We want a robot training cell to sell to technical colleges, about 40 a year. It's a fenced cell with a six-axis arm that tends a lathe, and two pallet conveyors that bring blanks in and take parts out. The arm is ours to design too, because students will take its drives off and refit them, and closed arms don't allow that. The colleges have small budgets, so parts and labour must stay under 55,000 euros a cell.

The arm carries 16 kg at the flange, tool included, reaches at least 1.45 m from its turning axis to the wrist, and puts a part back within 0.2 mm. Colleges have their own tools, so the flange must be ISO 9409-1-50-7-M6. The practice part is a steel stub shaft of about 3 kg: 195 mm long, 116 mm across its flange, with a 70 mm cup at one end (54 mm inside) and a 26 mm stub at the other. I'd like the arm to swap a finished part for a blank in one visit to the lathe. Students also need a fixed place inside to practise picking and setting down. If power or air fails, nothing may fall.

The lathe isn't ours. It closes one side of the cell, so leave at least 1.5 m clear there. Without it, everything must fit on 5.5 by 3.5 m of floor with the doors open, under a 3 m ceiling. Some workshops are upstairs: 1.6 t at most, ordinary floor anchors, no trenches. They have 400 V three-phase on a 20 A fuse, and air at 6 bar. A class stands right at the fence and watches, and students load both conveyors from outside while the arm runs, so guarding has to satisfy ISO 10218-2.

---

## What the arm has to hold up

The hardest static case is the arm stretched out level with 16 kg on it. I plan a 680 mm link arm and a forearm that puts the wrist 670 mm along and 110 mm across from the elbow. With a shoulder 260 mm out from the turning axis, the reach is 260 + 680 + √(670² + 110²) = 1,619 mm.

Estimated masses are 40 kg for the link arm with its reducers, 38 kg for the forearm with its motors, 11 kg for a valve box and 12 kg for the wrist. The shoulder then carries (40 × 0.34 + 38 × 0.71 + 11 × 0.6 + 12 × 1.31 + 16 × 1.66) × 9.81 = about 880 Nm.

## One deck for arm, fixture and cabinets

The arm could be anchored straight to the floor. Then every college would have to set out arm, fixture and cabinets afresh, and the mains and air lines would lie open on the floor. I put them on one deck instead, 140 mm above the floor, with mains, air and the left conveyor's lines beneath it. The price is a step inside the cell.

A solid 40 mm slab of this outline weighs 2.56 m² × 0.04 × 7,850 = 800 kg. A 9.5 mm deck on welded 50.8 × 101.6 × 3 mm tube comes to about 300 kg. The slab would take the cell to about 1.85 t, so the frame wins. A 25.4 mm pad under the arm takes its four M20 screws.

## Shoulder, elbow and turning axis

Play decides the reducers. One arc-minute at 1.62 m is already 0.47 mm, so a planetary box with several is out. I buy sealed cycloidal reducers whose own bearings carry the tilting load.

Axes 1 and 2 share motor, reducer and gear flange, which saves cost and spares. A 9 Nm motor through 125:1 gives about 950 Nm after losses, against the 880 needed. On axis 1 the stretched arm has an inertia of about 150 kg·m², so the 2,800 Nm peak gives about 19 rad/s² before the motor's own inertia, and reaches 156°/s in under 0.2 s. The elbow needs about 230 Nm and has 410.

Each of these axes ends on a hardened 20 mm peg. At peak torque the shoulder's peg sees 2,800 / 0.112 = 25 kN, or 80 MPa in shear. Axis 1 turns through 370°, so its peg pushes a loose block that meets one of two stops.

## A wrist driven from behind the elbow

Three motors at the wrist would be simpler. Moving 8 kg forward by 0.86 m brings the shoulder to about 945 of its 950 Nm, which leaves no margin. The motors therefore sit behind the elbow and drive two concentric tubes and a shaft, then mitre gears and belts in the fork.

With the tool and one part, the centre of mass lies up to 0.30 m from axis 5 and 0.14 m from axis 6. At 16 kg that is 47 Nm against 66 rated, and 22 Nm against 40. Axis 4 carries the same 47 Nm against 72.

## Castings for forty arms a year

The base does not move, so its weight costs no motor torque: it is sand-cast iron. Column, link arm and forearm housing are sand-cast A356 with 8 to 10 mm walls. A billet for the link arm would be 940 × 280 × 120 mm and 85 kg, most of it chips, and die-casting tools would never pay at this volume. Sand casting asks for draft, cores and 3 mm of stock on machined faces.

Fork and hand are small enough to turn and mill from 6061. Covers, cable boxes and hose clamps are printed in PA12 powder, since 40 sets do not pay for moulds. Plates are laser-cut, sheets folded and beams sawn.

## Two hands that keep their grip

A three-jaw chuck points sideways from the tool block and a two-jaw gripper points forward, so one can take the finished part while the other holds the blank. At a friction of 0.15 the chuck's 1,800 N holds 270 N and the gripper's 660 N holds 99 N, against a part of 28 N. That is at rest. At full reach the part lies about 0.4 m beyond the wrist, so axis 1's 19 rad/s² adds 2.85 × 19 × 2.02 = 109 N. That is more than the gripper holds, so a lower limit has to be worked out. A holding valve for each traps the air if supply fails, and every arm motor has a spring-applied brake.

For practice there is a fixed nest with a 40 mm ejector. A table has two stepped pins, whose 18 mm tips carry the part inside its 54 mm cup. Both hands grip the part by that cup and cover its mouth, so people set parts on the pins, not the arm.

## Pallets that come back by themselves

An over-and-under belt needs a lift at each end to return its pallets. A level chain loop returns them with one gearmotor. Pallets ride on the chain by friction, and pneumatic stops hold them at the arm and at the loading place. An 18 Nm slip clutch limits the chain's pull to 18 / 0.1173 = 153 N.

The pallet's nest has a 26.5 mm bore for the 26 mm stub. That leaves 0.25 mm all round, a little more than the 0.2 mm within which the arm must repeat. But the pallet's 13.5 mm shoes have another 0.25 mm each way in their 14 mm lane, so the stop must also centre the pallet; how is still to be worked out.

## A fence that people can lean on

Wire mesh is cheaper. But the chuck passes the left window's sill with only 28 mm to spare, and fingers reach further than that through mesh. Clear 8 mm polycarbonate in 45 mm aluminium profile closes the gap and lets the class watch. It needs only sawing, drilling, tapping and routing.

The left loading place lies inside a tunnel with a light curtain at its mouth. If the arm stops in 0.35 s and the curtain resolves 14 mm, the distance needed is 1,600 × 0.35 = 560 mm; the safety controller keeps the tool 600 mm away. Both are assumed, and a 30 mm curtain would add 128 mm, so the distance must be set from the measured stop. The right loading place lies beyond a 580 mm tunnel.

Both door locks, the curtain and the stop buttons act on one two-channel relay, which cuts the drives and vents the air. So a hand that reaches for the left pallet also stops the arm.

## Hoses, cables and bought parts

Motors, reducers, bearings, belts, grippers, valves and electrical units are bought. Arm cables loop round the pedestal in the base. Those of motors 3 to 6 then run in a corrugated hose held by ribbed clamps, so that no pull reaches the leads. The tool hose lies in a bight in the valve box and pays out 390 mm as the wrist moves.

## Building it and taking it apart

The deck is welded, gets its posts from below on trestles, and is then levelled and anchored. The arm goes up from base to wrist, followed by tool and hoses, cabinets and fixture, rear fence, conveyors, front fence and doors.

Each motor is held by four screws, though those of axes 4 and 5 need their belts slackened first. Pairs of gauge holes reset every axis angle, that of axis 6 only with our tool block on. The brake sits inside the motor, so students must prop the arm before they remove a drive that carries weight. A prop can be forgotten, so axes 2 to 6 each need a locking pin that carries the joint, and a locked cover over the screws of motor and belts, whose key comes free only once the pin is in; pins and covers have to be worked out.

## Check against the brief

The model that follows still lacks the changes asked for above and below; each of them holds up its release.

- **Payload, 16 kg:** the static torque is enough on axes 3 to 6. The shoulder's isn't shown: it has only about 8% in hand on estimated masses, hoses not counted. It must be worked out from weighed parts, and the arm lightened if it falls short. Castings and bearings are to be tested.
- **Reach, 1.45 m:** met, 1,619 mm.
- **Repeating within 0.2 mm:** not shown. It leaves axis 1 only 0.2 / 0.47 = 0.4 arc-minutes, so the reducers' play must be specified, then tested.
- **Flange:** met, seven M6 on a 50 mm circle. A pin that ran on from the reducer into the tool would stand 17 mm proud, and a college's tool would need a hole that deep. This one ends 8 mm below the flange's face, so each tool brings its own, as ours does.
- **Swap in one visit:** missed with two full blanks. The tool weighs about 11.4 kg and two blanks 5.7 kg, so 17.1 kg in all. It works when both parts together stay under 4.6 kg. The tool must lose at least 17.1 − 16 = 1.1 kg, say by a smaller chuck, whose grip has to be worked out.
- **Practice place:** met, by the fixed nest.
- **Nothing falls:** brakes and holding valves provide for it at rest; the gripper's limit in motion is open, and all is to be tested.
- **Removable drives:** missed for now. They come off, but students may remove them only once the arm has its locking pins and locked covers.
- **Lathe opening, 1.5 m:** met, 1.7 m. Until the lathe stands there, the cell is not guarded. A coded switch must keep the relay open until it finds the lathe in place. It senses over a few millimetres only, so its place has to be worked out with the lathe.
- **Floor, 5.5 × 3.5 m:** met, about 5.0 × 3.1 m with the doors open.
- **Ceiling, 3 m:** met. The lamp reaches 2.72 m, and the upright arm with a part stays under 2.8 m.
- **Mass, 1.6 t:** met by estimate, 1,350 kg.
- **Anchors, no trench:** no trench is needed, as all lines run above the floor. Floor plates and post feet take M12 anchors. The arm's peak torque goes into the deck, so the pull on the anchors at the deck's foot plates has to be worked out.
- **Supply:** met. At a power factor of 1, 8 kW draws 8,000 / (1.732 × 400) = 11.5 A, and even at 0.6 it stays under 20 A. The air parts are rated for 6 bar.
- **Watching from the fence:** clear panes allow it, but the fence is 1.9 m high and the arm reaches higher. The safety controller must also keep it out of reach over the top, by distances to be worked out from ISO 13857.
- **Loading while the arm runs:** missed on the left, where a hand through the curtain stops the arm. The curtain must halt the left conveyor, but the arm only in a zone near that tunnel, which the safety controller watches; its bounds have to be worked out. On the right it is missed too, until the tunnel's mouth has the curtain asked for below.
- **ISO 10218-2:** missed at the right tunnel and at the lathe's opening, and to be assessed for the rest. The opening still lacks its coded switch. The tunnel has no curtain, and its mouth is 822 mm from the chuck's rim at the inner stop, less than an outstretched arm's 850. A shoulder fits into that mouth, 460 mm wide and 308 mm high, so a reach can go deeper still, and the pallet being loaded stands 200 mm beyond it, too near for a much longer tunnel. The mouth needs a curtain that stops the arm near it but lets the chain carry pallets through; its distance has to be worked out. The arm can also reach the rear and left fences, about 970 mm from its axis, so the safety controller limits its space.
- **55,000 euros:** not costed; parts and labour must be priced before release. Shared drives, sand castings, printed covers and sawn profile serve it.

Two more points remain. The end stops' pegs hold peak torque, but the single 10 mm dowel under each base stop would see 25,000 / 78.5 = 320 MPa if its screws slipped, so it has to be worked out. Nor do the stops absorb a full-speed blow of about 550 J on axis 1. The controller brakes first, and a stop that is hit hard is renewed; the risk assessment must settle whether they need stronger buffers. Axes 4 and 6 turn ±350° only without the tool hose.

design.py (build123d, millimetres) builds the pieces and their assembly, and ends with product, the parts list, where each made piece names the folder of its shop programs. Its other words: bodies: what moves as one, the first standing still; joins: how the copies of a body hold; joints: a tree, each at 0 in the pose drawn; stops: copies that meet at the end of a range; loops: pins that close a linkage; couples: gears, screws, belts and cables; followers: pushed along until they touch; cables: drawn only; order: each copy with the way it comes from, and how far; show: about six seconds of the product at work; stands: false if it is held, hung or bolted down; mounted: what a wall, door or bench holds; yearly: how many are made in a year; spec: the ratings, loads, sizes and flows of such a product; drives: what moves each axis; tools: tool points with their payload. Part 1 of 7:

FILE: design.py
"""Guarded robot cell: a six-axis arm on a welded platform, two pallet conveyors, a fixture, cabinets and a profile fence."""

import math
from bisect import bisect
from collections import defaultdict, namedtuple
from contextlib import contextmanager
from functools import cache, partial
from itertools import accumulate

from build123d import *


PX, NX, PY, NY, PZ, NZ = (1, 0, 0), (-1, 0, 0), (0, 1, 0), (0, -1, 0), (0, 0, 1), (0, 0, -1)
ON_FLOOR = (Align.CENTER, Align.CENTER, Align.MIN)
PITCH = {3: 0.5, 4: 0.7, 5: 0.8, 6: 1.0, 8: 1.25, 10: 1.5, 12: 1.75, 16: 2.0, 20: 2.5}  # ISO 261 coarse
CLEARANCE = {3: 3.4, 4: 4.5, 5: 5.5, 6: 6.6, 8: 9, 10: 11, 12: 13.5, 16: 17.5, 20: 22}  # ISO 273 medium
HEAD = {3: 5.5, 4: 7, 5: 8.5, 6: 10, 8: 13, 10: 16, 12: 18, 20: 30}  # ISO 4762
COUNTERBORE = {4: 8, 5: 9.5, 6: 11, 8: 14.5, 10: 17.5, 12: 20}
DOWEL = {4: 16, 6: 20, 8: 24, 10: 30}  # ISO 2338: lengths; half of each lies in either piece
# A diamond pin's head: its undersize, and how far below the face it begins. Its two lands, d / 6 wide, clock the piece and let its hole lie 0.16 nearer or further
DIAMOND_PLAY, DIAMOND_SUNK = 0.06, 0.5
SHANK_OVER = {"p6": 0.02, "m6": 0.01}  # ISO 286: p6 is never loose in H7; a long pin is m6, since a stop goes onto its shank
WASHER = {6: (6.4, 12, 1.6), 8: (8.4, 16, 1.6), 20: (21, 37, 3)}  # ISO 7089
NUT_HOLE = {"Press nut M5": 6.4, "Press spacer M5": 7, "Rivet nut M6": 9}
PLUG_D, PLUG_LONG, DRAIN_D = 8, 8, 10  # DIN 906 M8 x 1; the drain nipple is M10 x 1
STOCK = 3  # on the machined faces of castings
PILOT, WIDE_PILOT = 0.04, 0.12  # a spigot's undersize, to 100 mm and above
LEAD = 0.8  # the chamfer at the mouth of a milled seat
EDGE_BREAK, TUMBLER_LONG, TUMBLER_WALLS = 0.25, 290, 100  # cut edges are broken by hand on what is longer than this, or than so many walls

# ---------------------------------------------------------------- kinds of feature
# A hole from `at` along `way`: d and depth at full diameter; a thread's length and pitch; a counterbore (d, depth); a countersink's d; reamed if `fit`; the nut that is set in it.
Bore = namedtuple("Bore", "at way d depth thread pitch seat sink fit nut", defaults=(0, 0, None, 0, False, ""))
# A round milled face or seat; `core` is the hole that is there before, a `fit` is bored to H7, and `lead` chamfers its mouth.
Seat = namedtuple("Seat", "at way d depth core fit lead", defaults=(0, False, 0))
# A milled outline of corners (x, y, radius) on a plane, sunk by depth.
Pocket = namedtuple("Pocket", "plane corners depth")
# A turned piece: outside and inside as (radius, z), rising.
Round = namedtuple("Round", "outer inner")
# A folded channel along x: its web on z = 0, legs at -y and +y, lips turned inward.
Sheet = namedtuple("Sheet", "t long wide left right lip holes")
# A flat cut plate on z = 0: its corners, windows and holes.
Plate = namedtuple("Plate", "t corners holes windows", defaults=((), ()))
# A sawn length along z: "box", "rect", "tube" or "round"; its ends' mitres.
Bar = namedtuple("Bar", "kind w h wall long holes mitres", defaults=((), (0, 0)))


def k5(d):
    """A shaft's size in a bearing, pulley or gear: the middle of ISO 286 k5."""
    return d + (0.005 if d <= 18 else 0.007)


def m5(d):
    """The same within ISO 286 m5, to 18 mm, for a bearing that alone locates its shaft."""
    return d + 0.01


def h6(d):
    """A needle raceway or a sleeve that slides in: the middle of ISO 286 h6."""
    return d - (0.006 if d <= 30 else 0.008)


def m7(d):
    """A bore's size round a ball bearing: the middle of ISO 286 M7."""
    return d - 0.01


def n6(d):
    """A bore's size round a needle bush's drawn cup: the middle of ISO 286 N6."""
    return d - 0.02


def p7(d):
    """The bore of a pulley, gear or sprocket, which is pressed on: the middle of ISO 286 P7."""
    return d - (0.02 if d <= 18 else 0.025 if d <= 30 else 0.03)


def polar(r, angle):
    return r * math.cos(math.radians(angle)), r * math.sin(math.radians(angle))


def ring(d, count, start=0, plane=Plane.XY, level=0):
    """Points on a pitch circle."""
    return [tuple(plane.from_local_coords((*polar(d / 2, start + 360 * k / count), level))) for k in range(count)]


def grid(xs, ys, zs):
    return [(x, y, z) for x in xs for y in ys for z in zs]


def tapped(points, way, size, length, pitch=0):
    pitch = pitch or PITCH[size]
    return [Bore(p, way, size, length + 3 * pitch, length, pitch) for p in points]


def clear(points, way, size, depth, sunk=0):
    return [Bore(p, way, CLEARANCE[size], depth, seat=(COUNTERBORE[size], sunk) if sunk else None) for p in points]


def nutted(points, way, size, t, kind="Press"):
    """Holes in a thin wall for self-clinching nuts or, in a closed tube, rivet nuts."""
    nut = f"{kind} nut M{size}"
    return [Bore(p, way, NUT_HOLE[nut], t, nut=nut) for p in points]


def screw_size(hole):
    return min(CLEARANCE, key=lambda size: abs(CLEARANCE[size] - hole.d))


def sleeved(holes):
    """Clearance holes in plastic, opened for the steel sleeves that carry their screws' preload."""
    return [h._replace(d=screw_size(h) + 2) for h in holes]


def coarse(holes):
    """M6 holes that lie metres apart, opened to ISO 273 coarse."""
    return [h._replace(d=7) for h in holes]


def countersunk(points, way, size, depth):
    return [Bore(p, way, CLEARANCE[size], depth, sink=round(2.24 * size + 0.1, 1)) for p in points]


def drilled(points, way, d, depth, fit=False):
    return [Bore(p, way, d, depth, fit=fit) for p in points]


def dowelled(points, way, d):
    """Reamed holes for half a dowel's length."""
    return drilled(points, way, d, DOWEL[d] / 2 + 1.5, True)


def gauge_hole(at, way):
    """One of a pair across a joint's seam: a gauge with two pins enters both at the axis' mastering angle only"""
    return drilled([tuple(Vector(at) - Vector(way))], way, 4, 5, True)


def oblong(w, h, r=0, x=0, y=0):
    return [(x + sx * w / 2, y + sy * h / 2, r) for sx, sy in ((-1, -1), (1, -1), (1, 1), (-1, 1))]


def slot(wide, play, x=0, y=0, along_y=False):
    """A slot in which a screw moves by `play` each way."""
    return oblong(*(wide + 2 * play, wide)[::-1 if along_y else 1], wide / 2, x, y)


def arc_corners(r, a0, a1, count=1):
    """The corners that round into an arc of radius r from angle a0 to a1."""
    step = (a1 - a0) / count
    return [(*polar(r / math.cos(math.radians(step / 2)), a0 + (k + 0.5) * step), r) for k in range(count)]


def outline(corners):
    """The face inside corners (x, y) or (x, y, radius)."""
    points, runs = [Vector(c[0], c[1]) for c in corners], []
    for k, (p, c) in enumerate(zip(points, corners)):
        r = c[2] if len(c) > 2 else 0
        a, b = (points[k - 1] - p).normalized(), (points[(k + 1) % len(points)] - p).normalized()
        half = math.acos(max(-1, min(1, a.dot(b)))) / 2
        runs.append((p + a * (r / math.tan(half)), p + (a + b).normalized() * (r / math.sin(half) - r), p + b * (r / math.tan(half))) if r else (p,))
    edges = []
    for run, after in zip(runs, runs[1:] + runs[:1]):
        edges += [Edge.make_three_point_arc(*run)] if len(run) == 3 else []
        edges += [Edge.make_line(run[-1], after[0])] if (run[-1] - after[0]).length > 1e-6 else []
    return Face(Wire(edges))


def prism(corners, z0, z1, plane=Plane.XY):
    return Solid.extrude(plane.offset(z0) * outline(corners), plane.z_dir * (z1 - z0))


def block(x0, x1, y0, y1, z0, z1):
    return Solid.make_box(x1 - x0, y1 - y0, z1 - z0, Plane((x0, y0, z0)))


def rod(d, z0, z1, plane=Plane.XY):
    return Solid.make_cylinder(d / 2, z1 - z0, plane.offset(z0))


def spun(corners, plane=Plane.XY):
    """The solid that corners (radius, z, fillet) sweep about the plane's normal."""
    return plane * Solid.revolve(Plane.XZ * outline(corners), 360, Axis.Z)


def steps(z, *parts):
    """Points (radius, z) from z upward through (diameter, up to z); a cone is (first diameter, last diameter, up to z)."""
    points = []
    for *d, top in parts:
        points += [p for p in ((round(d[0] / 2, 4), z), (round(d[-1] / 2, 4), top)) if p not in points]
        z = top
    return points


def chamfered(points, side, size):
    """The outside (side 1) or inside (-1) of a turned piece, with a lead-in on each square edge that stands out."""
    line = [(points[0][0] - 9 * side, points[0][1]), *points, (points[-1][0] - 9 * side, points[-1][1])]
    out = []
    for before, p, after in zip(line, line[1:], line[2:]):
        a, b = Vector(*before) - Vector(*p), Vector(*after) - Vector(*p)
        c = min(size, 0.4 * a.length, 0.4 * b.length)
        if p[0] and abs(a.dot(b)) < 1e-6 and b.cross(a).Z * side > 0 and c >= 0.3:
            out += [(round(p[0] + v.X * c / v.length, 4), round(p[1] + v.Y * c / v.length, 4)) for v in (a, b)]
        else:
            out.append(p)
    return out


def lathed(outer, inner=None, lead=0.5):
    inner = inner or [(0, outer[0][1]), (0, outer[-1][1])]
    return Round(chamfered(outer, 1, lead), chamfered(inner, -1, lead))


def half_section(piece):
    """A turned piece's sketch on the XZ plane."""
    return Plane.XZ * outline(piece.outer + piece.inner[::-1])


def facing(at, way):
    """The plane at `at` that looks against `way`."""
    return Plane(at, z_dir=-Vector(way))


@cache
def drill_shape(d, depth, thread, pitch, seat, sink):
    r = round(d - pitch, 1) / 2 if thread else d / 2
    side = [(d / 2, 0), (d / 2, -thread), (r, -thread)] if thread else [(r, 0)]
    if seat:
        side = [(seat[0] / 2, 0), (seat[0] / 2, -seat[1]), (r, -seat[1])]
    if sink:
        side = [(sink / 2, 0), (r, r - sink / 2)]
    return spun([(0, 0), *side, (r, -depth), (0, -depth - r / math.tan(math.radians(59)))])


def drill(holes):
    """Takes these holes out of the part that is being built."""
    if holes:
        add([facing(h.at, h.way) * drill_shape(*h[2:8]) for h in holes], mode=Mode.SUBTRACT)


def mill(cuts):
    """Takes these seats and pockets out of the part that is being built."""
    for c in cuts:
        add(rod(c.d, -c.depth, 0, facing(c.at, c.way)) if isinstance(c, Seat) else prism(c.corners, -c.depth, 0, c.plane), mode=Mode.SUBTRACT)
        if isinstance(c, Seat) and c.lead:
            add(spun([(0, 0), (c.d / 2 + c.lead, 0), (c.d / 2 - 1, -c.lead - 1), (0, -c.lead - 1)], facing(c.at, c.way)), mode=Mode.SUBTRACT)


def plain(holes):
    """A bought part's holes: flat-bottomed, threads at their major diameter."""
    add([rod(h.d, -(h.thread or h.depth), 0, facing(h.at, h.way)) for h in holes], mode=Mode.SUBTRACT)
    if sunk := [rod(h.seat[0], -h.seat[1], 0, facing(h.at, h.way)) for h in holes if h.seat]:
        add(sunk, mode=Mode.SUBTRACT)


def threads(holes, male=False):
    return [{"male": male, "d": h.d, "pitch": h.pitch, "from": list(h.at), "to": list(Vector(h.at) + Vector(h.way) * h.thread)} for h in holes if h.thread]


def turned_part(piece, holes=(), cuts=()):
    with BuildPart() as part:
        revolve(half_section(piece), Axis.Z)
        mill(cuts)
        drill(holes)
    return part.part


def tumbled(piece):
    """Whether a plate, folded sheet or bar is small and stiff enough to have its edges broken in the tumbler."""
    if isinstance(piece, Plate):
        long, wall = max(max(c[k] for c in piece.corners) - min(c[k] for c in piece.corners) for k in (0, 1)), piece.t
    elif isinstance(piece, Sheet):
        long, wall = max(piece.long, piece.wide), piece.t
    else:
        long, wall = piece.long, piece.wall or min(piece.w, piece.h)
    return long <= min(TUMBLER_LONG, TUMBLER_WALLS * wall)


def plate_part(plate, cuts=(), framed=False):
    """The edges of a `framed` plate lie in slots, and stay square."""
    with BuildPart() as part:
        extrude(outline(plate.corners), plate.t, dir=PZ)
        for window in plate.windows:
            extrude(outline(window), plate.t, dir=PZ, mode=Mode.SUBTRACT)
        if not (framed or tumbled(plate)):
            chamfer(part.faces().filter_by(Axis.Z).edges(), EDGE_BREAK)
        mill(cuts)
        drill(plate.holes)
    return part.part


def bend_radius(t):
    return 2.0 if t < 2 else 3.2


def sheet_part(sheet):
    t, r, y = sheet.t, bend_radius(sheet.t), sheet.wide / 2
    sides = []
    for s, high in ((-1, sheet.left), (1, sheet.right)):
        tip = [(y, high, r + t), (y - sheet.lip, high), (y - sheet.lip, high - t), (y - t, high - t, r)] if sheet.lip else [(y, high), (y - t, high)]
        sides.append([(s * c[0], *c[1:]) for c in ([(y, 0, r + t), *tip, (y - t, t, r)] if high else [(y, 0), (y, t)])])
    with BuildPart() as part:
        extrude(Plane.YZ * outline(sides[1] + sides[0][::-1]), sheet.long, dir=PX)
        if not tumbled(sheet):
            tips = part.faces().filter_by(lambda face: math.isclose(face.area, t * sheet.long, rel_tol=1e-4))
            chamfer([*part.faces().filter_by(Axis.X).edges(), *tips.edges().filter_by(Axis.X)], EDGE_BREAK)
        add([rod(h.d, -t - 0.1, 0.1, facing(h.at, h.way)) for h in sheet.holes], mode=Mode.SUBTRACT)
    return part.part


def tube_corner(bar):
    return 2 * bar.wall


def bar_part(bar):
    spare = bar.w if any(bar.mitres) else 0
    with BuildPart() as part:
        with BuildSketch(Plane.XY.offset(-spare)):
            if bar.kind == "box":
                RectangleRounded(bar.w, bar.h, tube_corner(bar))
                RectangleRounded(bar.w - 2 * bar.wall, bar.h - 2 * bar.wall, tube_corner(bar) - bar.wall, mode=Mode.SUBTRACT)
            elif bar.kind == "rect":
                Rectangle(bar.w, bar.h)
            else:
                Circle(bar.w / 2)
                if bar.wall:
                    Circle(bar.w / 2 - bar.wall, mode=Mode.SUBTRACT)
        extrude(amount=bar.long + 2 * spare)
        if spare:
            for z, mitre, keep in ((0, bar.mitres[0], Keep.TOP), (bar.long, bar.mitres[1], Keep.BOTTOM)):
                split(bisect_by=Plane((0, 0, z), z_dir=(-math.tan(math.radians(mitre)), 0, 1)), keep=keep)
        if not tumbled(bar):  # a mitre is welded all round
            chamfer(part.faces().filter_by(Axis.Z).edges(), EDGE_BREAK)
        drill(bar.holes)
    return part.part


# ---------------------------------------------------------------- lofted bodies
def section(x, y0, y1, z0, z1, n, mid, slope, side):
    """The outline across X at x: y0 to y1 wide at height mid, z0 to z1 high. n: 2 an ellipse, 3 full, 6 nearly square; (above, below) if they differ. Both halves lean in from mid by slope, the draft."""
    y, half, edges = (y0 + y1) / 2, (y1 - y0) / 2, []
    for high, power in zip((z1 - mid, z0 - mid), n if isinstance(n, tuple) else (n, n)):
        if abs(high) < 1e-6:
            edges.append(Edge.make_line((x, y1, mid), (x, y0, mid)))
            continue
        lean = min(slope * abs(high), 0.6 * half)
        turns = [k * math.pi / 400 for k in range(401)]
        rise = [abs(math.sin(t)) ** (2 / power) if 0 < k < 400 else 0 for k, t in enumerate(turns)]
        fine = [Vector(x, y + (half - lean * r) * math.copysign(abs(math.cos(t)) ** (2 / power), math.cos(t)), mid + high * r) for t, r in zip(turns, rise)]
        run = [0, *accumulate((b - a).length for a, b in zip(fine, fine[1:]))]
        spots = [(bisect(run, s := run[-1] * k / 12) - 1, s) for k in range(1, 12)]
        points = [fine[0], *(fine[i] + (fine[i + 1] - fine[i]) * ((s - run[i]) / (run[i + 1] - run[i])) for i, s in spots), fine[-1]]
        ways = [Vector(0, -lean, way * high).normalized() * (run[-1] / 12) for way in (1, -1)]
        edges.append(Edge.make_spline(points, ways, parameters=list(range(13)), scale=False))
    return Wire([edges[side < 0], Edge.make_line((x, y0, mid), (x, y1, mid))] if side else edges)


def rounded(s, depth, how):
    """Rows that close the end s over depth: a "dome", a barrel about "y" or "z" (which narrows at its tip, for draft), or "flat" with an edge of that radius."""
    x, y0, y1, z0, z1, n, mid = s
    y, out = (y0 + y1) / 2, []
    for f in (0.12, 0.2, 0.3, 0.4, 0.5, 0.6, 0.7, 0.8, 0.87, 0.93, 0.97, 0.99, 1):
        fy, fz = {"dome": (f, f), "y": (1, f), "z": (f, 1 - (1 - f) ** 4 * 1.3), "flat": (1, 1)}[how]
        edge = abs(depth) * (1 - f) * (how == "flat")
        out.append((x + depth * (1 - math.sqrt(1 - f * f)), y + (y0 - y) * fy + edge, y + (y1 - y) * fy - edge, mid + (z0 - mid) * fz + edge, mid + (z1 - mid) * fz - edge, n, mid))
    return out


def even(rows):
    """Rows at even steps, on curves that pass through the given ones and never overshoot them: a loft through uneven sections bulges."""
    flat = [(*r[:5], *(r[5] if isinstance(r[5], tuple) else (r[5], r[5])), r[6]) for r in rows]
    steps = [math.hypot(b[0] - a[0], max(abs(v - u) for u, v in zip(a[1:5], b[1:5]))) for a, b in zip(flat, flat[1:])]
    rates = [[(v - u) / h for u, v in zip(a, b)] for a, b, h in zip(flat, flat[1:], steps)]
    slopes = [rates[0], *([2 * p * q / (p + q) if p * q > 0 else 0 for p, q in zip(a, b)] for a, b in zip(rates, rates[1:])), rates[-1]]
    out, count = [], min(max(round(sum(steps) / 15), 20), 40)
    for i in range(count):
        s, k = i * sum(steps) / (count - 1), 0
        while k < len(steps) - 1 and s > steps[k]:
            s, k = s - steps[k], k + 1
        t, h = s / steps[k], steps[k]
        r = [(1 + 2 * t) * (1 - t) ** 2 * a + t * (1 - t) ** 2 * h * p + t * t * (3 - 2 * t) * b + t * t * (t - 1) * h * q for a, b, p, q in zip(flat[k], flat[k + 1], slopes[k], slopes[k + 1])]
        out.append((*r[:5], (r[5], r[6]), r[7]))
    return out


def laid(rows, wall, start, end, past):
    rows = [(*r[:5], r[5] if len(r) > 5 else 2.5, r[6] if len(r) > 6 else (r[3] + r[4]) / 2) for r in rows]
    if wall:
        slope = lambda k, i: (rows[min(k + 1, len(rows) - 1)][i] - rows[max(k - 1, 0)][i]) / (rows[min(k + 1, len(rows) - 1)][0] - rows[max(k - 1, 0)][0])
        rows = [(r[0], *(r[i] + wall * math.hypot(1, slope(k, i)) * (1 if i % 2 else -1) for i in range(1, 5)), *r[5:]) for k, r in enumerate(rows)]
    for way, how in ((1, start), (-1, end)):
        first, rest = (rows[0], rows[1:]) if way > 0 else (rows[-1], rows[-2::-1])
        first = (first[0] + way * (wall if how else -past * bool(wall)), *first[1:])
        rows = ((rounded(first, way * max(how[0] - wall, 1), how[1]) if how else [first]) + rest)[::way]
    return even(rows)


def body(rows, wall=0.0, start=None, end=None, side=0, past=1.0, draft=1.5, at=Plane.XY):
    """A smooth solid along X through rows (x, y0, y1, z0, z1, n, mid); n and mid may be left off; mid = z0 (a flat bottom) is for solid bodies with square or dome ends only.
    start, end: (depth, "dome", "y", "z" or "flat") closes that end inside the first or last x, round or with an edge radius, and the next row lies further in than depth; None cuts it square and leaves it open.
    With wall: the room inside, which runs past an open end. side: 1 or -1 gives only what lies above or below mid; a room then reaches 1 past it, so that a half shell is the one less the other. at: where X, Y and Z lie."""
    rows = [(*r[:6], r[6] - side * bool(wall)) for r in laid(rows, wall, start, end, past)]
    near = [(rows[max(k - 1, 0)], rows[min(k + 1, len(rows) - 1)]) for k in range(len(rows))]
    steep = [min(math.hypot(1, max(abs(b[1] - a[1]), abs(b[2] - a[2])) / (b[0] - a[0])), 4) for a, b in near]
    return Solid.make_loft([at * section(*r, math.tan(math.radians(draft)) * s, side) for r, s in zip(rows, steep)])


# ---------------------------------------------------------------- the list of pieces
ORANGE, LIGHT, DARK, SLATE, ANODISED = "#f28c14 paint", "#c4ced6 paint", "#4e4b4e paint", "#5c636b paint", "#b4bdc6 anodised aluminium"
PIECES, SHAPES = {}, {}


def enter(material, finish, *names, **more):
    """Enters pieces that the shop makes."""
    PIECES.update({name: {"folder": name.lower().replace(" ", "_"), "material": material, "finish": finish, **more} for name in names})


def made(name, material, finish, **more):
    """Enters one piece, above the function that builds it."""
    enter(material, finish, name, **more)
    return cache


def bought(name, sold_as, function, finish, grams=0, material="steel", **more):
    PIECES[name] = {"bought": sold_as, "finish": finish, "material": material, **({"grams": round(grams)} if grams else {}), **{k: v for k, v in more.items() if v}}
    SHAPES[name] = cache(function)


def screw_shape(standard, d, long):
    """Cap, low cap, button, countersunk or hexagon head; the origin is on the face that bears, or on the top of a countersunk head."""
    tip = [(0, -long), (d / 2 - min(0.12 * d, 0.6), -long), (d / 2, min(0.12 * d, 0.6) - long)]
    with BuildPart() as part:
        if standard == "ISO4017":
            add(spun([*tip, (d / 2, 0), (0, 0)]))
            with BuildSketch():
                RegularPolygon(0.75 * d, 6, major_radius=False)
            extrude(amount=0.625 * d)
            return part.part
        r = HEAD[d] / 2
        head, top = {"ISO4762": ([(d / 2, 0), (r, 0), (r, 0.9 * d), (r - 0.1 * d, d)], d), "ISO7380": ([(d / 2, 0), (0.9 * d, 0), (0.88 * d, 0.1 * d), (0.7 * d, 0.35 * d), (0.4 * d, 0.55 * d)], 0.55 * d),
                     "DIN7984": ([(d / 2, 0), (r, 0), (r, 0.5 * d), (r - 0.1 * d, 0.6 * d)], 0.6 * d), "ISO10642": ([(d / 2, -0.62 * d), (1.12 * d, 0)], 0)}[standard]
        add(spun([*tip, *head, (0, top)]))
        with BuildSketch(Plane.XY.offset(top)):
            RegularPolygon(d * (0.4 if standard == "ISO4762" else 0.3), 6, major_radius=False)
        extrude(amount=-d * (0.55 if standard == "ISO4762" else 0.35), mode=Mode.SUBTRACT)
    return part.part


def nut_shape(d, high):
    with BuildPart() as part:
        with BuildSketch():
            RegularPolygon(0.75 * d, 6, major_radius=False)
            Circle(d / 2, mode=Mode.SUBTRACT)
        extrude(amount=high)
    return part.part


def press_nut_shape(d, body):
    with BuildPart() as part:
        revolve(half_section(Round(steps(-0.9, (NUT_HOLE[f"Press nut M{d}"], 0), (body, 2)), steps(-0.9, (d, 2)))), Axis.Z)
    return part.part


def rivet_nut_shape(d, long):
    with BuildPart() as part:
        revolve(half_section(Round(steps(-long, (NUT_HOLE[f"Rivet nut M{d}"], 0)), steps(-long, (d, -4), (d + 0.5, 0)))), Axis.Z)
    return part.part


def pin_shape(d, long):
    with BuildPart() as part:
        revolve(half_section(lathed(steps(0, (d, long)), lead=0.6)), Axis.Z)
    return part.part


def diamond_shape(d, long, fit):
    """The head is at the top, with its lands toward +y and -y."""
    shank = long - DOWEL[d] / 2 - DIAMOND_SUNK
    with BuildPart() as part:
        revolve(half_section(lathed(steps(0, (d + SHANK_OVER[fit], shank), (d - DIAMOND_PLAY, long)), lead=0.6)), Axis.Z)
        with BuildSketch(Plane.XY.offset(shank)):
            Circle(d)
            Polygon((0.4 * d, 0), (0, 0.62 * d), (-0.4 * d, 0), (0, -0.62 * d), mode=Mode.SUBTRACT)
        extrude(amount=long - shank, mode=Mode.SUBTRACT)
    return part.part


# ================================================================ sizes of the arm
SHOULDER_OUT, SHOULDER_UP, LINK, FOREARM, OFFSET, HAND = 260, 675, 680, 670, 110, 158
POSE = {1: -12, 2: -88, 3: 152.5, 4: 0, 5: -64.5, 6: 0}
# The controller's limits; axes 1, 2, 3 and 5 also have buffered stops. The gauge holes line up at 0, -90, 90, 0, 0 and 0 degrees
LIMITS = {1: (-185, 185), 2: (-155, 35), 3: (-130, 154), 4: (-350, 350), 5: (-130, 130), 6: (-350, 350)}
RATIO = {1: 125, 2: 125, 3: 125, 4: 80, 5: 80, 6: 50}
JOINT_Y = -88  # the output faces of reducers 2 and 3
ALONG_Y = Plane(origin=(0, 0, 0), x_dir=PX, z_dir=PY)

# Reducers: the output face is z = 0, the case's flange lies from -front to -back; screw circles of the case (ring) and the carrier (hub), each clocked by two pins
# The screws carry the drive's peak torque by friction.
Reducer = namedtuple("Reducer", "long body flange front back carrier ring screw count pin hub hub_screw hub_count hub_pin pilot")
MAIN = Reducer(80, 186, 221, 20, 52, 166, 202, 10, 12, 10, 136, 12, 8, 8, 90)
ELBOW = Reducer(65, 133, 159, 18, 42, 120, 146, 6, 12, 6, 100, 8, 8, 8, 64)
ROLL = Reducer(40, 100, 122, 10, 20, 86, 111, 5, 8, 6, 72, 6, 6, 6, 56)
TILT = Reducer(29, 70, 86, 23, 29, 58, 78, 4, 8, 4, 46, 5, 6, 6, 0)
TWIST = Reducer(30, 70, 86, 10, 18, 58, 78, 4, 8, 4, 50, 4, 8, 6, 30)
TOOL_PIN, LONG_PIN = TWIST.hub_pin, {6: 45, 10: 55}  # one hole through the tool flange takes the carrier's pin and the tool's; the lengths of pins that go through a piece
# Servo motors to IEC 60072: the mounting face is z = 0, the shaft points up.
Motor = namedtuple("Motor", "frame long spigot spigot_long ring screw flange shaft reach key")
BIG_MOTOR = Motor(130, 250, 110, 3.5, 130, 8, 12, 24, 50, 8)
MID_MOTOR = Motor(100, 190, 80, 3, 100, 6, 10, 19, 40, 6)
SMALL_MOTOR = Motor(72, 160, 60, 2.5, 75, 5, 8, 11, 30, 4)
# Gear flanges join a carrier, its motor and a casting; the input gear's hub runs in a lip seal (bore, outside, width)
# Grease is pressed in at `fill` (radius, angle), beside the motor; air and old grease leave by a port in the case's back
Flange = namedtuple("Flange", "reducer motor d thick ring screw count seal gear peg fill")
MAIN_FLANGE = Flange(MAIN, BIG_MOTOR, 256, 31, 230, 10, 8, (40, 62, 8), 28, 112, (76, -10))
ELBOW_FLANGE = Flange(ELBOW, MID_MOTOR, 216, 24, 194, 8, 8, (32, 47, 7), 22, 89, (54.5, 270))
FLANGE_PIN, FLANGE_PIN_ANGLE = 8, 14
GREASE_WAY, PORT_RING, CASE_BACK, OUTLET = 4, 5, 8, {MAIN: 25, ELBOW: -25}  # the outlet's x; those of axes 2 and 3 lie behind the link's hose fittings
# A hardened peg goes through each gear flange at radius `peg`, and carries a rubber ring. It meets its stop OVERRUN beyond the controller's limit
# The safety board watches speed and angle, and brakes an axis before that. Peg, stops and dowels hold the drive's peak torque (25 kN, at the elbow 11);
# the ring takes a touch at teaching speed, and all are renewed after a harder blow.
PEG, PEG_LONG, BUFFER_D, OVERRUN = 20, 40, 28, 2
PEG_OVER = 0.04  # a peg is an oversize pin, pressed in
GEAR_FLANGES = {MAIN: MAIN_FLANGE, ELBOW: ELBOW_FLANGE}
CORD, CORD_SQUEEZED = 2, 1.6  # the O-rings under the spigots of motor and gear flange
BEARINGS = {6001: (12, 28, 8), 6200: (10, 30, 9), 6301: (12, 37, 12), 6805: (25, 37, 7), 6808: (40, 52, 7)}  # ISO 15
NEEDLE, STEADY = (25, 32, 12), (14, 20, 14)  # HK 2512, and HK 1414 with a seal
HUB_SEAL, CROSS_SEAL = (28, 37, 6), (12, 24, 6)  # DIN 3760


def case_points(r, plane=Plane.XY, level=0):
    return ring(r.ring, r.count, 0, plane, level)


def hub_points(r, plane=Plane.XY, level=0):
    return ring(r.hub, r.hub_count, 180 / r.hub_count, plane, level)


def motor_points(m, plane=Plane.XY, level=0):
    return ring(m.ring, 4, 45, plane, level)


def flange_points(f, plane=Plane.XY, level=0):
    return ring(f.ring, f.count, 180 / f.count, plane, level)


def case_pins(r, plane=Plane.XY, level=0):
    """Those of the large cases stand where the stops lie."""
    return ring(r.ring, 4, 45, plane, level)[1:3] if r is MAIN else ring(r.ring, 2, 180 / r.count, plane, level)


def hub_pins(r, plane=Plane.XY, level=0):
    return ring(r.hub, 2, 0, plane, level)


def flange_pins(f, plane=Plane.XY, level=0):
    return ring(f.ring, 2, FLANGE_PIN_ANGLE, plane, level)


def case_seat(r):
    """The level at which a reducer's case bears on its link."""
    return -r.front if r is TILT else -r.back


def case_holes(r):
    return clear(case_points(r, level=-r.back), PZ, r.screw, r.back - r.front) if r is TILT else clear(case_points(r, level=-r.front), NZ, r.screw, r.back - r.front)


def hub_holes(r):
    return clear(hub_points(r, level=-r.long), PZ, r.hub_screw, r.long, 5.5) if r is TILT else tapped(hub_points(r), NZ, r.hub_screw, min(2.2 * r.hub_screw + 2, 24))


def outlet_port(r):
    return tapped([(OUTLET[r], 0, -r.long)], PZ, PLUG_D, CASE_BACK, 1)


def fill_port(f):
    top = [(*polar(*f.fill), f.thick)]
    return tapped(top, NZ, PLUG_D, PLUG_LONG + 3, 1) + drilled(top, NZ, GREASE_WAY, f.thick)


def motor_holes(m):
    return clear(motor_points(m, level=-m.flange), PZ, m.screw, m.flange)


def flange_round(f):
    recess = f.thick - f.motor.spigot_long - CORD_SQUEEZED
    return lathed(steps(-3, (f.reducer.pilot - PILOT, 0), (f.d - WIDE_PILOT, f.thick)), steps(-3, (f.seal[1], f.seal[2] - 3), (f.seal[0] + 10, recess), (f.motor.spigot, f.thick)))


def flange_holes(f):
    """To the carrier, to the casting, for the motor, for dowels and peg, for grease."""
    r = f.reducer
    return (clear(hub_points(r, level=f.thick), NZ, r.hub_screw, f.thick, r.hub_screw + 1), clear(flange_points(f), PZ, f.screw, f.thick, f.screw + 1),
            tapped(motor_points(f.motor, level=f.thick), NZ, f.motor.screw, 2.5 * f.motor.screw),
            dowelled(hub_pins(r), PZ, r.hub_pin) + dowelled(flange_pins(f, level=f.thick), NZ, FLANGE_PIN) + drilled([(f.peg, 0, 0)], PZ, PEG, f.thick + 1, True), fill_port(f))


def buffer_angle(f):
    """Half the angle that the rubber ring takes up."""
    return math.degrees(math.asin(BUFFER_D / 2 / f.peg))


def stop_holes(r, t, head, a0, a1):
    """A stop between these angles lies under the case's screws there, and on its dowel."""
    under = lambda points: [p for p in points if a0 + 5 < math.degrees(math.atan2(p[1], p[0])) % 360 < a1 - 5]
    return clear(under(case_points(r, level=t)), NZ, r.screw, t, head + 0.5) + drilled(under(case_pins(r, level=t)), NZ, r.pin, t + 1, True)


def stop_radii(f):
    return (f.reducer.ring - COUNTERBORE[f.reducer.screw]) / 2 - 0.9, f.peg + PEG / 2


def stop_sector(f, t, free):
    """The peg swings through the angles `free`, and meets the sector's ends"""
    (inner, outer), spare = stop_radii(f), OVERRUN + buffer_angle(f)
    a0, a1 = free[1] + spare, free[0] + 360 - spare
    corners = [polar(outer, a0), *arc_corners(outer, a0, a1, 2), polar(outer, a1), polar(inner, a1), *arc_corners(inner, a1, a0, 2), polar(inner, a0)]
    return Plate(t, corners, stop_holes(f.reducer, t, f.reducer.screw, a0, a1))


SHOULDER_STOP, ELBOW_STOP = stop_sector(MAIN_FLANGE, 19.05, [-limit for limit in LIMITS[2][::-1]]), stop_sector(ELBOW_FLANGE, 15.88, LIMITS[3])
# Axis 1 turns more than once, so its peg pushes a solid block ahead of it, until that meets one of two stops, over which the peg itself passes
# The block is welded to a ring that lies on the case's screw heads, and only guides it.
DRAG_THICK, DRAG_IN, DRAG_OUT, DRAG_LEVEL = 9.53, MAIN.body / 2 - 1.5, MAIN_FLANGE.peg - BUFFER_D / 2 - 0.5, MAIN.screw - MAIN.front
DRAG_BLOCK = Bar("rect", 15.875, 19.05, 0, stop_radii(MAIN_FLANGE)[1] - DRAG_OUT)
DRAG_SWING = round(LIMITS[1][1] + OVERRUN - 180 + math.degrees(math.asin((DRAG_BLOCK.w + BUFFER_D) / 2 / MAIN_FLANGE.peg)), 2)
DRAG_SEAT = 2 * math.degrees(math.atan(DRAG_BLOCK.w / 2 / DRAG_OUT))  # the ring runs out straight to the block from this angle
DRAG_RING = Plate(DRAG_THICK, [(-DRAG_OUT, -DRAG_BLOCK.w / 2), *arc_corners(DRAG_OUT, DRAG_SEAT - 180, 180 - DRAG_SEAT, 4), (-DRAG_OUT, DRAG_BLOCK.w / 2)], (), [oblong(2 * DRAG_IN, 2 * DRAG_IN, DRAG_IN)])


def base_stop():
    """It lies under two low-head screws, evenly about its dowel; its ends are parallel to the block that meets them."""
    (inner, outer), middle = stop_radii(MAIN_FLANGE), math.degrees(math.atan2(*case_pins(MAIN)[0][1::-1]))
    half = {r: 180 - DRAG_SWING - math.degrees(math.asin(DRAG_BLOCK.w / 2 / r)) - middle for r in (inner, outer)}
    rim = lambda r, s: [polar(r, middle - s * half[r]), *arc_corners(r, middle - s * half[r], middle + s * half[r]), polar(r, middle + s * half[r])]
    return Plate(DRAG_THICK, rim(outer, 1) + rim(inner, -1), stop_holes(MAIN, DRAG_THICK, 0.6 * MAIN.screw, middle - half[outer], middle + half[outer]))


BASE_STOP = base_stop()


@made("Base stop", "structural steel S355", "steel")
def make_base_stop():
    return plate_part(BASE_STOP)


@made("Shoulder stop", "mild steel S235", "steel")
def make_shoulder_stop():
    return plate_part(SHOULDER_STOP)


@made("Elbow stop", "mild steel S235", "steel")
def make_elbow_stop():
    return plate_part(ELBOW_STOP)


@made("Drag ring", "structural steel S355", "steel")
def make_drag_ring():
    return plate_part(DRAG_RING)


@made("Drag block", "structural steel S355", "steel")
def make_drag_block():
    return bar_part(DRAG_BLOCK)


# ---- base: a drum with a pedestal for reducer 1; the harness loops in the ring between them
BASE_FOOT, BASE_FOOT_HIGH, BASE_R, BASE_HIGH, BASE_WALL, BASE_FLOOR, FOOT_BLEND = 252, 26, 219, 310, 10, 14, 16
PEDESTAL_R, PEDESTAL_HIGH = 118, 340
FOOT_RING, FOOT_PINS, FOOT_PIN = 484, [polar(236, a) for a in (30, 120, 210, 300)], 8
EAR_R, EAR_CUT, EAR_STEP = 26, 125, 10  # an ear under each M20 washer, faced from the side through the blend, up to the drum
BOX_X, BOX_Z, BOX_SIDE, BOX_DEEP, BOX_SCREWS, BOX_GRIP = -222, 200, 180, 85, 76, 68
AXIS_1 = Plane.XY.offset(PEDESTAL_HIGH + MAIN.back)
BASE_CUTS = [Seat((0, 0, -STOCK), PZ, FOOT_RING + 2 * EAR_R + 6, STOCK, 200), Seat((0, 0, PEDESTAL_HIGH + STOCK), NZ, 2 * PEDESTAL_R + 8, STOCK, MAIN.body - 2 * STOCK),
             Seat((0, 0, PEDESTAL_HIGH), NZ, MAIN.body, 32, MAIN.body - 2 * STOCK, True, LEAD),
             Pocket(Plane((BOX_X - 9, 0, BOX_Z + 10), x_dir=PZ, z_dir=NX), oblong(BOX_SIDE + 40, BOX_SIDE + 40, 12), 9), Seat((BOX_X, 0, BOX_Z), PX, 100, 26)]
FOOT_HOLES = clear(ring(FOOT_RING, 4, 45), PZ, 20, BASE_FOOT_HIGH)
DECK_PINS = FOOT_PINS[:3]  # three diamond pins place the base on the deck; each gives toward axis 1
EAR_FACES = [Seat(p, NZ, EAR_CUT, EAR_STEP) for p in ring(2 * (BASE_R + 2) + EAR_CUT, 4, 45, level=BASE_FOOT_HIGH + EAR_STEP)]
BASE_SCREWS = [k for k in range(MAIN.count) if k != MAIN.count // 2]  # the drag block swings in the place of one
BASE_HOLES = (FOOT_HOLES + drilled([(*p, 0) for p in FOOT_PINS], PZ, FOOT_PIN, BASE_FOOT_HIGH + 2, True) + tapped([case_points(MAIN, level=PEDESTAL_HIGH)[k] for k in BASE_SCREWS], NZ, MAIN.screw, 21)
              + dowelled(case_pins(MAIN, level=PEDESTAL_HIGH), NZ, MAIN.pin) + tapped(grid([BOX_X], (-BOX_SCREWS, BOX_SCREWS), (BOX_Z - BOX_SCREWS, BOX_Z + BOX_SCREWS)), PX, 6, 14))
BASE_GAUGE = gauge_hole((0, BASE_R - 5, BASE_HIGH - 10), NY)
BASE_DRAIN = [Bore((0, BASE_R, 50), NY, DRAIN_D, 120, BASE_WALL + 3, 1)]  # reducer 1's outlet is piped through pedestal and drum


@cache
def base_skin():
    top = PEDESTAL_HIGH + STOCK
    with BuildPart() as part:
        add(spun([(0, -STOCK), (BASE_FOOT + 1, -STOCK), (BASE_FOOT, BASE_FOOT_HIGH, 4), (BASE_R, BASE_FOOT_HIGH, FOOT_BLEND), (BASE_R - 5, BASE_HIGH), (PEDESTAL_R + 1, BASE_HIGH), (PEDESTAL_R, top), (0, top)]))
        pad = [Plane.XY.offset(z) * outline(oblong(60 + 2 * lean, BOX_SIDE + 2 * lean, 8, BOX_X - STOCK + 30)) for z, lean in ((10, 5), (BOX_Z + BOX_SIDE / 2 + 4, 0))]
        loft(pad)
        add([spun([(0, -STOCK), (EAR_R + 1, -STOCK), (EAR_R, BASE_FOOT_HIGH + STOCK, 2), (0, BASE_FOOT_HIGH + STOCK)], Plane(h.at)) for h in FOOT_HOLES])
    return part.part


@cache
def base_cores():
    inside, bore = BASE_R - BASE_WALL, MAIN.body / 2 - STOCK
    drum = spun([(PEDESTAL_R - 6, BASE_FLOOR, 6), (inside, BASE_FLOOR, 6), (inside - 5, BASE_HIGH + 70), (PEDESTAL_R, BASE_HIGH + 70), (PEDESTAL_R, 300), (PEDESTAL_R - 6, 280)])
    return [drum, spun([(0, -40), (102, -40), (102, 280), (bore, 303), (bore, BASE_HIGH + 70), (0, BASE_HIGH + 70)])]


@made("Base", "cast iron", ORANGE)
def make_base():
    with BuildPart() as part:
        add(base_skin())
        add(base_cores(), mode=Mode.SUBTRACT)
        mill(BASE_CUTS + EAR_FACES)
        drill(BASE_HOLES + BASE_GAUGE + BASE_DRAIN)
    return part.part


# ---- junction box: open at z = 0 toward the base, x up
BOARD_SIZE, BOARD_X, BOARD_LIFT, BOARD_SCREWS = (124, 130), 14, 8, (44, 59)
LINK_PLUG, RESOLVER_PLUGS = (-55, -30), [(54, 20 * k - 50) for k in range(6)]
BOX_WALL, SOCKETS = 4, [Plane((x, BOX_SIDE / 2, 63), x_dir=PX, z_dir=PY) for x in (-46, -8)]
# The power socket is an EN 175301-801 size 16B: cut-out 86 x 35, M4 at 103 x 32
POWER_SOCKET, POWER_CUTOUT, POWER_SCREWS, POWER_PAD = Plane((0, BOX_SIDE / 2, 23), x_dir=PX, z_dir=PY), (86, 35), grid((-51.5, 51.5), (-16, 16), [0]), 9
BOX_HOLES = clear(grid((-BOX_SCREWS, BOX_SCREWS), (-BOX_SCREWS, BOX_SCREWS), [BOX_DEEP]), NZ, 6, BOX_DEEP, BOX_DEEP - BOX_GRIP)
SOCKET_HOLES = drilled([tuple(p.origin) for p in SOCKETS], NY, 20.5, BOX_WALL) + drilled([tuple(POWER_SOCKET.from_local_coords(p)) for p in POWER_SCREWS], NY, 5, POWER_PAD)
BOARD_POINTS = grid((-BOARD_SCREWS[0], BOARD_SCREWS[0]), (-BOARD_SCREWS[1], BOARD_SCREWS[1]), [0])
BOARD_SEAT = BOX_DEEP - BOX_WALL - BOARD_LIFT


@made("Junction box", "PA12", ORANGE)
def make_junction_box():
    with BuildPart() as part:
        extrude(outline(oblong(BOX_SIDE, BOX_SIDE, 14)), BOX_DEEP)
        fillet(part.edges().group_by(Axis.Z)[-1], 4)
        extrude(outline(oblong(BOX_SIDE - 2 * BOX_WALL, BOX_SIDE - 2 * BOX_WALL, 9)), BOX_DEEP - BOX_WALL, mode=Mode.SUBTRACT)
        with Locations(*[h.at[:2] for h in BOX_HOLES]):
            Cylinder(11, BOX_DEEP - BOX_WALL, align=ON_FLOOR)
        with Locations(*[(BOARD_X + x, y, BOARD_SEAT) for x, y, _ in BOARD_POINTS]):
            Cylinder(4, BOARD_LIFT, align=ON_FLOOR)
            Cylinder(1.1, BOARD_LIFT + 2, align=ON_FLOOR, mode=Mode.SUBTRACT)
        extrude(POWER_SOCKET * outline(oblong(118, 44, 3)), POWER_PAD, dir=NY)
        extrude(POWER_SOCKET * outline(oblong(*POWER_CUTOUT, 3)), POWER_PAD, dir=NY, mode=Mode.SUBTRACT)
        drill(sleeved(BOX_HOLES) + SOCKET_HOLES)
    return part.part


@made("Resolver board", "FR4", "green plastic")
def make_resolver_board():
    with BuildPart() as part:
        with BuildSketch():
            Rectangle(*BOARD_SIZE)
            with Locations(*BOARD_POINTS):
                Circle(1.6, mode=Mode.SUBTRACT)
        extrude(amount=1.6)
    return part.part


@made("Gear flange", "aluminium 6061-T6", "aluminium")
def make_gear_flange():
    return turned_part(flange_round(MAIN_FLANGE), sum(flange_holes(MAIN_FLANGE), []))


@made("Elbow flange", "aluminium 6061-T6", "aluminium")
def make_elbow_flange():
    return turned_part(flange_round(ELBOW_FLANGE), sum(flange_holes(ELBOW_FLANGE), []))


# ---- rotating column: a skirt, two webs either side of motor 1, and the shoulder barrel
SKIRT_R, SKIRT_LOW, SKIRT_HIGH, WALL = 217, BASE_HIGH + 3, 432, 10
DECK_SEAT = AXIS_1.origin.Z + MAIN_FLANGE.thick
NECK_HALF, WELL_HALF = 84, 74
NECK = [(-190, 428, 0), (-186, 525, 20), (30, 668, 60), (230, 790, 20), (372, 620, 20), (188, 428, 0)]
WELL = [(-178, 452, 8), (-175, 512, 0), (-200, 512, 0), (-200, 850, 0), (215, 850, 0), (230, 690, 0), (340, 605, 0), (194, 452, 8)]
BARREL_R, BARREL_NEAR, BARREL_FAR = 140, JOINT_Y + 2, 120
SHOULDER = Plane((SHOULDER_OUT, 0, SHOULDER_UP), x_dir=PX, z_dir=PY)
AXIS_2 = SHOULDER.offset(JOINT_Y)
BARREL_SEAT = JOINT_Y + MAIN_FLANGE.thick
HARNESS_AT, HARNESS_SIZE, HARNESS_SCREWS = (-132, 494), (92, 72, 80), [(-35, -25), (35, 25)]
# The two corrugated hoses are held by ribs that enter their grooves: in split clamps, and in a flanged fitting wherever they end.
HOSE, THIN_HOSE, RIB, RIB_PITCH, CLAMP_WALL, CLAMP_SCREWS, CLAMP_FOOT = 42, 32, 1.5, 7, 9, 37, (88, 24, 10)
FITTING_WALL, FITTING_FLANGE, FITTING_DEEP, FITTING_SCREW, INSERT_HOLE = 3, 3, 12, {HOSE: 4, THIN_HOSE: 5}, (5, 10)
POST_DIP, POST_DROP = 15, 20  # the saddle hangs under its post and points downward, which widens the hose's bend when the link arm leans back
SKIRT_POST = Plane((-15, -NECK_HALF, 476), x_dir=Vector(PX).rotate(Axis.Y, POST_DIP), z_dir=NY)
HARNESS_PLANE = Plane((HARNESS_AT[0], -NECK_HALF, HARNESS_AT[1]), x_dir=PX, z_dir=NY)
BARREL_PAD = Plane(Pos(SHOULDER.origin) * Rot(Y=148) * Pos(Z=BARREL_R + 6))


def fitting_points(d, plane=Plane.XY):
    """The two screws of a hose fitting."""
    return [tuple(plane.from_local_coords((s * (d / 2 + 11), 0))) for s in (-1, 1)]


def clamp_taps(plane, length=13):
    return tapped([tuple(plane.from_local_coords((x, 0))) for x in (-CLAMP_SCREWS, CLAMP_SCREWS)], tuple(-plane.z_dir), 5, length)


COLUMN_CUTS = [Seat((0, 0, DECK_SEAT - 5), PZ, MAIN_FLANGE.d, 5, 140, True, LEAD),
               Seat((SHOULDER_OUT, BARREL_NEAR, SHOULDER_UP), PY, MAIN_FLANGE.d, BARREL_SEAT - BARREL_NEAR - STOCK, MAIN_FLANGE.d - 2 * STOCK, lead=LEAD),
               Seat((SHOULDER_OUT, BARREL_SEAT - STOCK, SHOULDER_UP), PY, MAIN_FLANGE.d, STOCK, 186, True)]
COLUMN_HOLES = (tapped(flange_points(MAIN_FLANGE, level=DECK_SEAT), PZ, 10, 22) + tapped(flange_points(MAIN_FLANGE, SHOULDER, BARREL_SEAT), PY, 10, 22) + clamp_taps(SKIRT_POST)
                + tapped([tuple(HARNESS_PLANE.from_local_coords(p)) for p in HARNESS_SCREWS], PY, 6, 14)
                + dowelled(flange_pins(MAIN_FLANGE, level=DECK_SEAT), PZ, FLANGE_PIN) + dowelled(flange_pins(MAIN_FLANGE, SHOULDER, BARREL_SEAT), PY, FLANGE_PIN))
COLUMN_PAD_HOLES = clamp_taps(BARREL_PAD) + gauge_hole((0, SKIRT_R, SKIRT_LOW + 10), NY) + gauge_hole((SHOULDER_OUT + BARREL_R - 1, BARREL_NEAR + 8, SHOULDER_UP), NX)


def drafted(corners, plane, below, above, lean=0.03):
    """A prism whose sides lean in from the plane, both ways."""
    middle = Vector(sum(c[0] for c in corners), sum(c[1] for c in corners)) / len(corners)
    reach = min((Vector(*c[:2]) - middle).length for c in corners)
    at = lambda z: plane.offset(z) * outline([(*tuple(middle + (Vector(*c[:2]) - middle) * k)[:2], c[2] * k) for c in corners for k in [1 - lean * abs(z) / reach]]).outer_wire()
    return Solid.make_loft([at(below), at(0), at(above)], ruled=True)


@cache
def column_skin():
    with BuildPart() as part:
        add(spun([(0, SKIRT_LOW), (SKIRT_R, SKIRT_LOW), (SKIRT_R, SKIRT_HIGH, 8), (SKIRT_R - 18, SKIRT_HIGH + 12, 20), (0, SKIRT_HIGH + 24)]))
        add(drafted(NECK, Plane.XZ, -NECK_HALF, NECK_HALF, 0.045))
        add(spun([(0, BARREL_NEAR), (BARREL_R - 1.5, BARREL_NEAR, 2), (BARREL_R + 0.5, 0), (BARREL_R - 2, BARREL_FAR, 5), (0, BARREL_FAR)], SHOULDER))
        add(drafted(oblong(CLAMP_FOOT[0] + 4, 26, 0, 0, -13), Plane(BARREL_PAD.origin, x_dir=BARREL_PAD.x_dir, z_dir=NY), -14, 14, 0.06))
    return part.part

@cache
def column_cores():
    inside, boss, recess = SKIRT_R - WALL, MAIN_FLANGE.d / 2 + 11, MAIN_FLANGE.d / 2 - STOCK
    skirt = spun([(0, SKIRT_LOW - 50), (SKIRT_R + 20, SKIRT_LOW - 50), (SKIRT_R + 20, SKIRT_LOW), (inside, SKIRT_LOW), (inside, SKIRT_HIGH - 4, 6), (inside - 14, SKIRT_HIGH + 3, 6), (boss, SKIRT_HIGH + 5, 5),
                  (boss, DECK_SEAT - 5), (recess, DECK_SEAT - 5), (recess, DECK_SEAT - STOCK), (0, DECK_SEAT - STOCK)])
    with BuildPart() as well:
        add(prism(WELL, -WELL_HALF, WELL_HALF, Plane.XZ))
        add(rod(2 * BARREL_R + 1, -99, 99, SHOULDER), mode=Mode.SUBTRACT)
        add(spun([(0, BARREL_NEAR - 40), (recess, BARREL_NEAR - 40), (recess, BARREL_SEAT - STOCK), (93, BARREL_SEAT - STOCK), (93, BARREL_SEAT + 11, 4), (BARREL_R - WALL, BARREL_SEAT + 13, 6),
                  (BARREL_R - WALL - 2, BARREL_FAR + 40), (0, BARREL_FAR + 40)], SHOULDER))
        add([spun([(0, 0), (17, 0), (16, 32, 5), (0, 32)], Plane(p, z_dir=PY)) for p in flange_points(MAIN_FLANGE, SHOULDER, BARREL_SEAT)], mode=Mode.SUBTRACT)  # screw bosses
        add(rod(44, 90, 160, Plane((SHOULDER_OUT, 30, SHOULDER_UP - 10), z_dir=NX)))  # motor 2's cables
        add(prism(oblong(170, 2 * WELL_HALF, 16), 400, 470))  # motor 1
        add([spun([(0, 400), (26, 400), (25, 441, 6), (0, 441)], Plane(p)) for p in ring(192, MAIN_FLANGE.count)])  # pockets between the screws
        add(prism(oblong(32, 70, 15, -160), 400, 470))  # the harness
        add(rod(44, -20, 40, HARNESS_PLANE))
        add(skirt)
    return [well.part]


@made("Column", "aluminium A356", ORANGE)
def make_column():
    with BuildPart() as part:
        add(column_skin())
        add(column_cores(), mode=Mode.SUBTRACT)
        mill(COLUMN_CUTS)
        drill(COLUMN_HOLES + COLUMN_PAD_HOLES)
    return part.part


HARNESS_HOLES = clear([(*p, HARNESS_SIZE[2]) for p in HARNESS_SCREWS], NZ, 6, HARNESS_SIZE[2], HARNESS_SIZE[2] - BOX_GRIP)


@made("Harness box", "PA12", ORANGE)
def make_harness_box():
    w, h, deep = HARNESS_SIZE
    with BuildPart() as part:
        extrude(outline(oblong(w, h, 10)), deep)
        fillet(part.edges().group_by(Axis.Z)[-1], 4)
        extrude(outline(oblong(w - 8, h - 8, 6)), deep - 6, mode=Mode.SUBTRACT)
        with Locations(*HARNESS_SCREWS):
            Cylinder(9, deep - 6, align=ON_FLOOR)
        with Locations(*fitting_points(HOSE, Plane.XY.offset(deep - 14))):
            Cylinder(6, 8, align=ON_FLOOR)
        Cylinder(HOSE / 2 + FITTING_WALL + 0.3, deep, align=ON_FLOOR, mode=Mode.SUBTRACT)
        drill(sleeved(HARNESS_HOLES) + drilled(fitting_points(HOSE, Plane.XY.offset(deep)), NZ, *INSERT_HOLE))
    return part.part


# ---- hose clamps: a saddle on a foot, and a cap; on a post the hose runs along the foot
CLAMP_HIGH, ARM_POST_HIGH, SKIRT_POST_HIGH, CLAMP_LONG, CAP_EAR = 34, 95, 160, CLAMP_FOOT[1] - 2, 12
CLAMP_HOLES = clear(grid((-CLAMP_SCREWS, CLAMP_SCREWS), [0], [CLAMP_FOOT[2]]), NZ, 5, CLAMP_FOOT[2])
# Each clamp's hose, its cap, and the frame of its joint face, in which the hose runs along y
CLAMPS = {"Hose clamp": (HOSE, "Clamp cap", Pos(Z=CLAMP_HIGH)), "Small hose clamp": (THIN_HOSE, "Small clamp cap", Pos(Z=CLAMP_HIGH)),
          "Column hose post": (HOSE, "Clamp cap", Pos(0, -POST_DROP, SKIRT_POST_HIGH) * Rot(Z=90))}


def ribbed_bore(d, z0, z1, plane=Plane.XY):
    middle = (z0 + z1) / 2
    ribs = [(d / 2 - high, middle + s * RIB_PITCH / 2 + z) for s in (-1, 1) for high, z in ((0, -1.2), (RIB, -0.8), (RIB, 0.8), (0, 1.2))]
    return spun([(0, z0), (d / 2, z0), *ribs, (d / 2, z1), (0, z1)], plane)


def cap_holes(d):
    top = d / 2 + CLAMP_WALL
    return clear(grid((-d / 2 - 5.5, d / 2 + 5.5), [0], [top]), NZ, 4, top, top - CAP_EAR)


def clamp_half(d):
    """Half a ring with its ears, above z = 0."""
    r = d / 2 + CLAMP_WALL
    return (rod(2 * r, -CLAMP_LONG / 2, CLAMP_LONG / 2, Plane.XZ) & block(-r, r, -r, r, 0, r)) + prism(oblong(d + 21, CLAMP_LONG), 0, CAP_EAR)


def clamp_stand(high, post):
    w, b, t = CLAMP_FOOT
    with BuildPart() as part:
        extrude(outline(oblong(w, b, 5)), t)
        Box(*((b - 4, CLAMP_LONG) if post else (36, b - 4)), high, align=ON_FLOOR)
        if post:
            extrude(Plane.XZ * outline([(-30, t), (30, t), (10, t + 30), (-10, t + 30)]), CLAMP_LONG / 2, both=True)  # gussets
        drill(sleeved(CLAMP_HOLES))
    return part.part


def hose_saddle(name):
    d, _, joint = CLAMPS[name]
    with BuildPart() as part:
        add([clamp_stand(joint.position.Z, "post" in name), joint * Rot(X=180) * (clamp_half(d) + prism(oblong(d + 21, CLAMP_LONG), 0, 14))])
        add(joint * ribbed_bore(d, -CLAMP_LONG, CLAMP_LONG, Plane.XZ), mode=Mode.SUBTRACT)
        drill(drilled([tuple((joint * Pos(h.at[0], 0)).position) for h in cap_holes(d)], NZ, *INSERT_HOLE))
    return part.part


def clamp_cap(d):
    with BuildPart() as part:
        add(clamp_half(d))
        add(ribbed_bore(d, -CLAMP_LONG, CLAMP_LONG, Plane.XZ), mode=Mode.SUBTRACT)
        drill(sleeved(cap_holes(d)))
    return part.part


@made("Hose clamp", "PA12", ORANGE)
def make_hose_clamp():
    return hose_saddle("Hose clamp")


@made("Small hose clamp", "PA12", ORANGE)
def make_small_hose_clamp():
    return hose_saddle("Small hose clamp")


@made("Column hose post", "PA12", ORANGE)
def make_column_hose_post():
    return hose_saddle("Column hose post")


@made("Clamp cap", "PA12", ORANGE)
def make_clamp_cap():
    return clamp_cap(HOSE)


@made("Small clamp cap", "PA12", ORANGE)
def make_small_clamp_cap():
    return clamp_cap(THIN_HOSE)
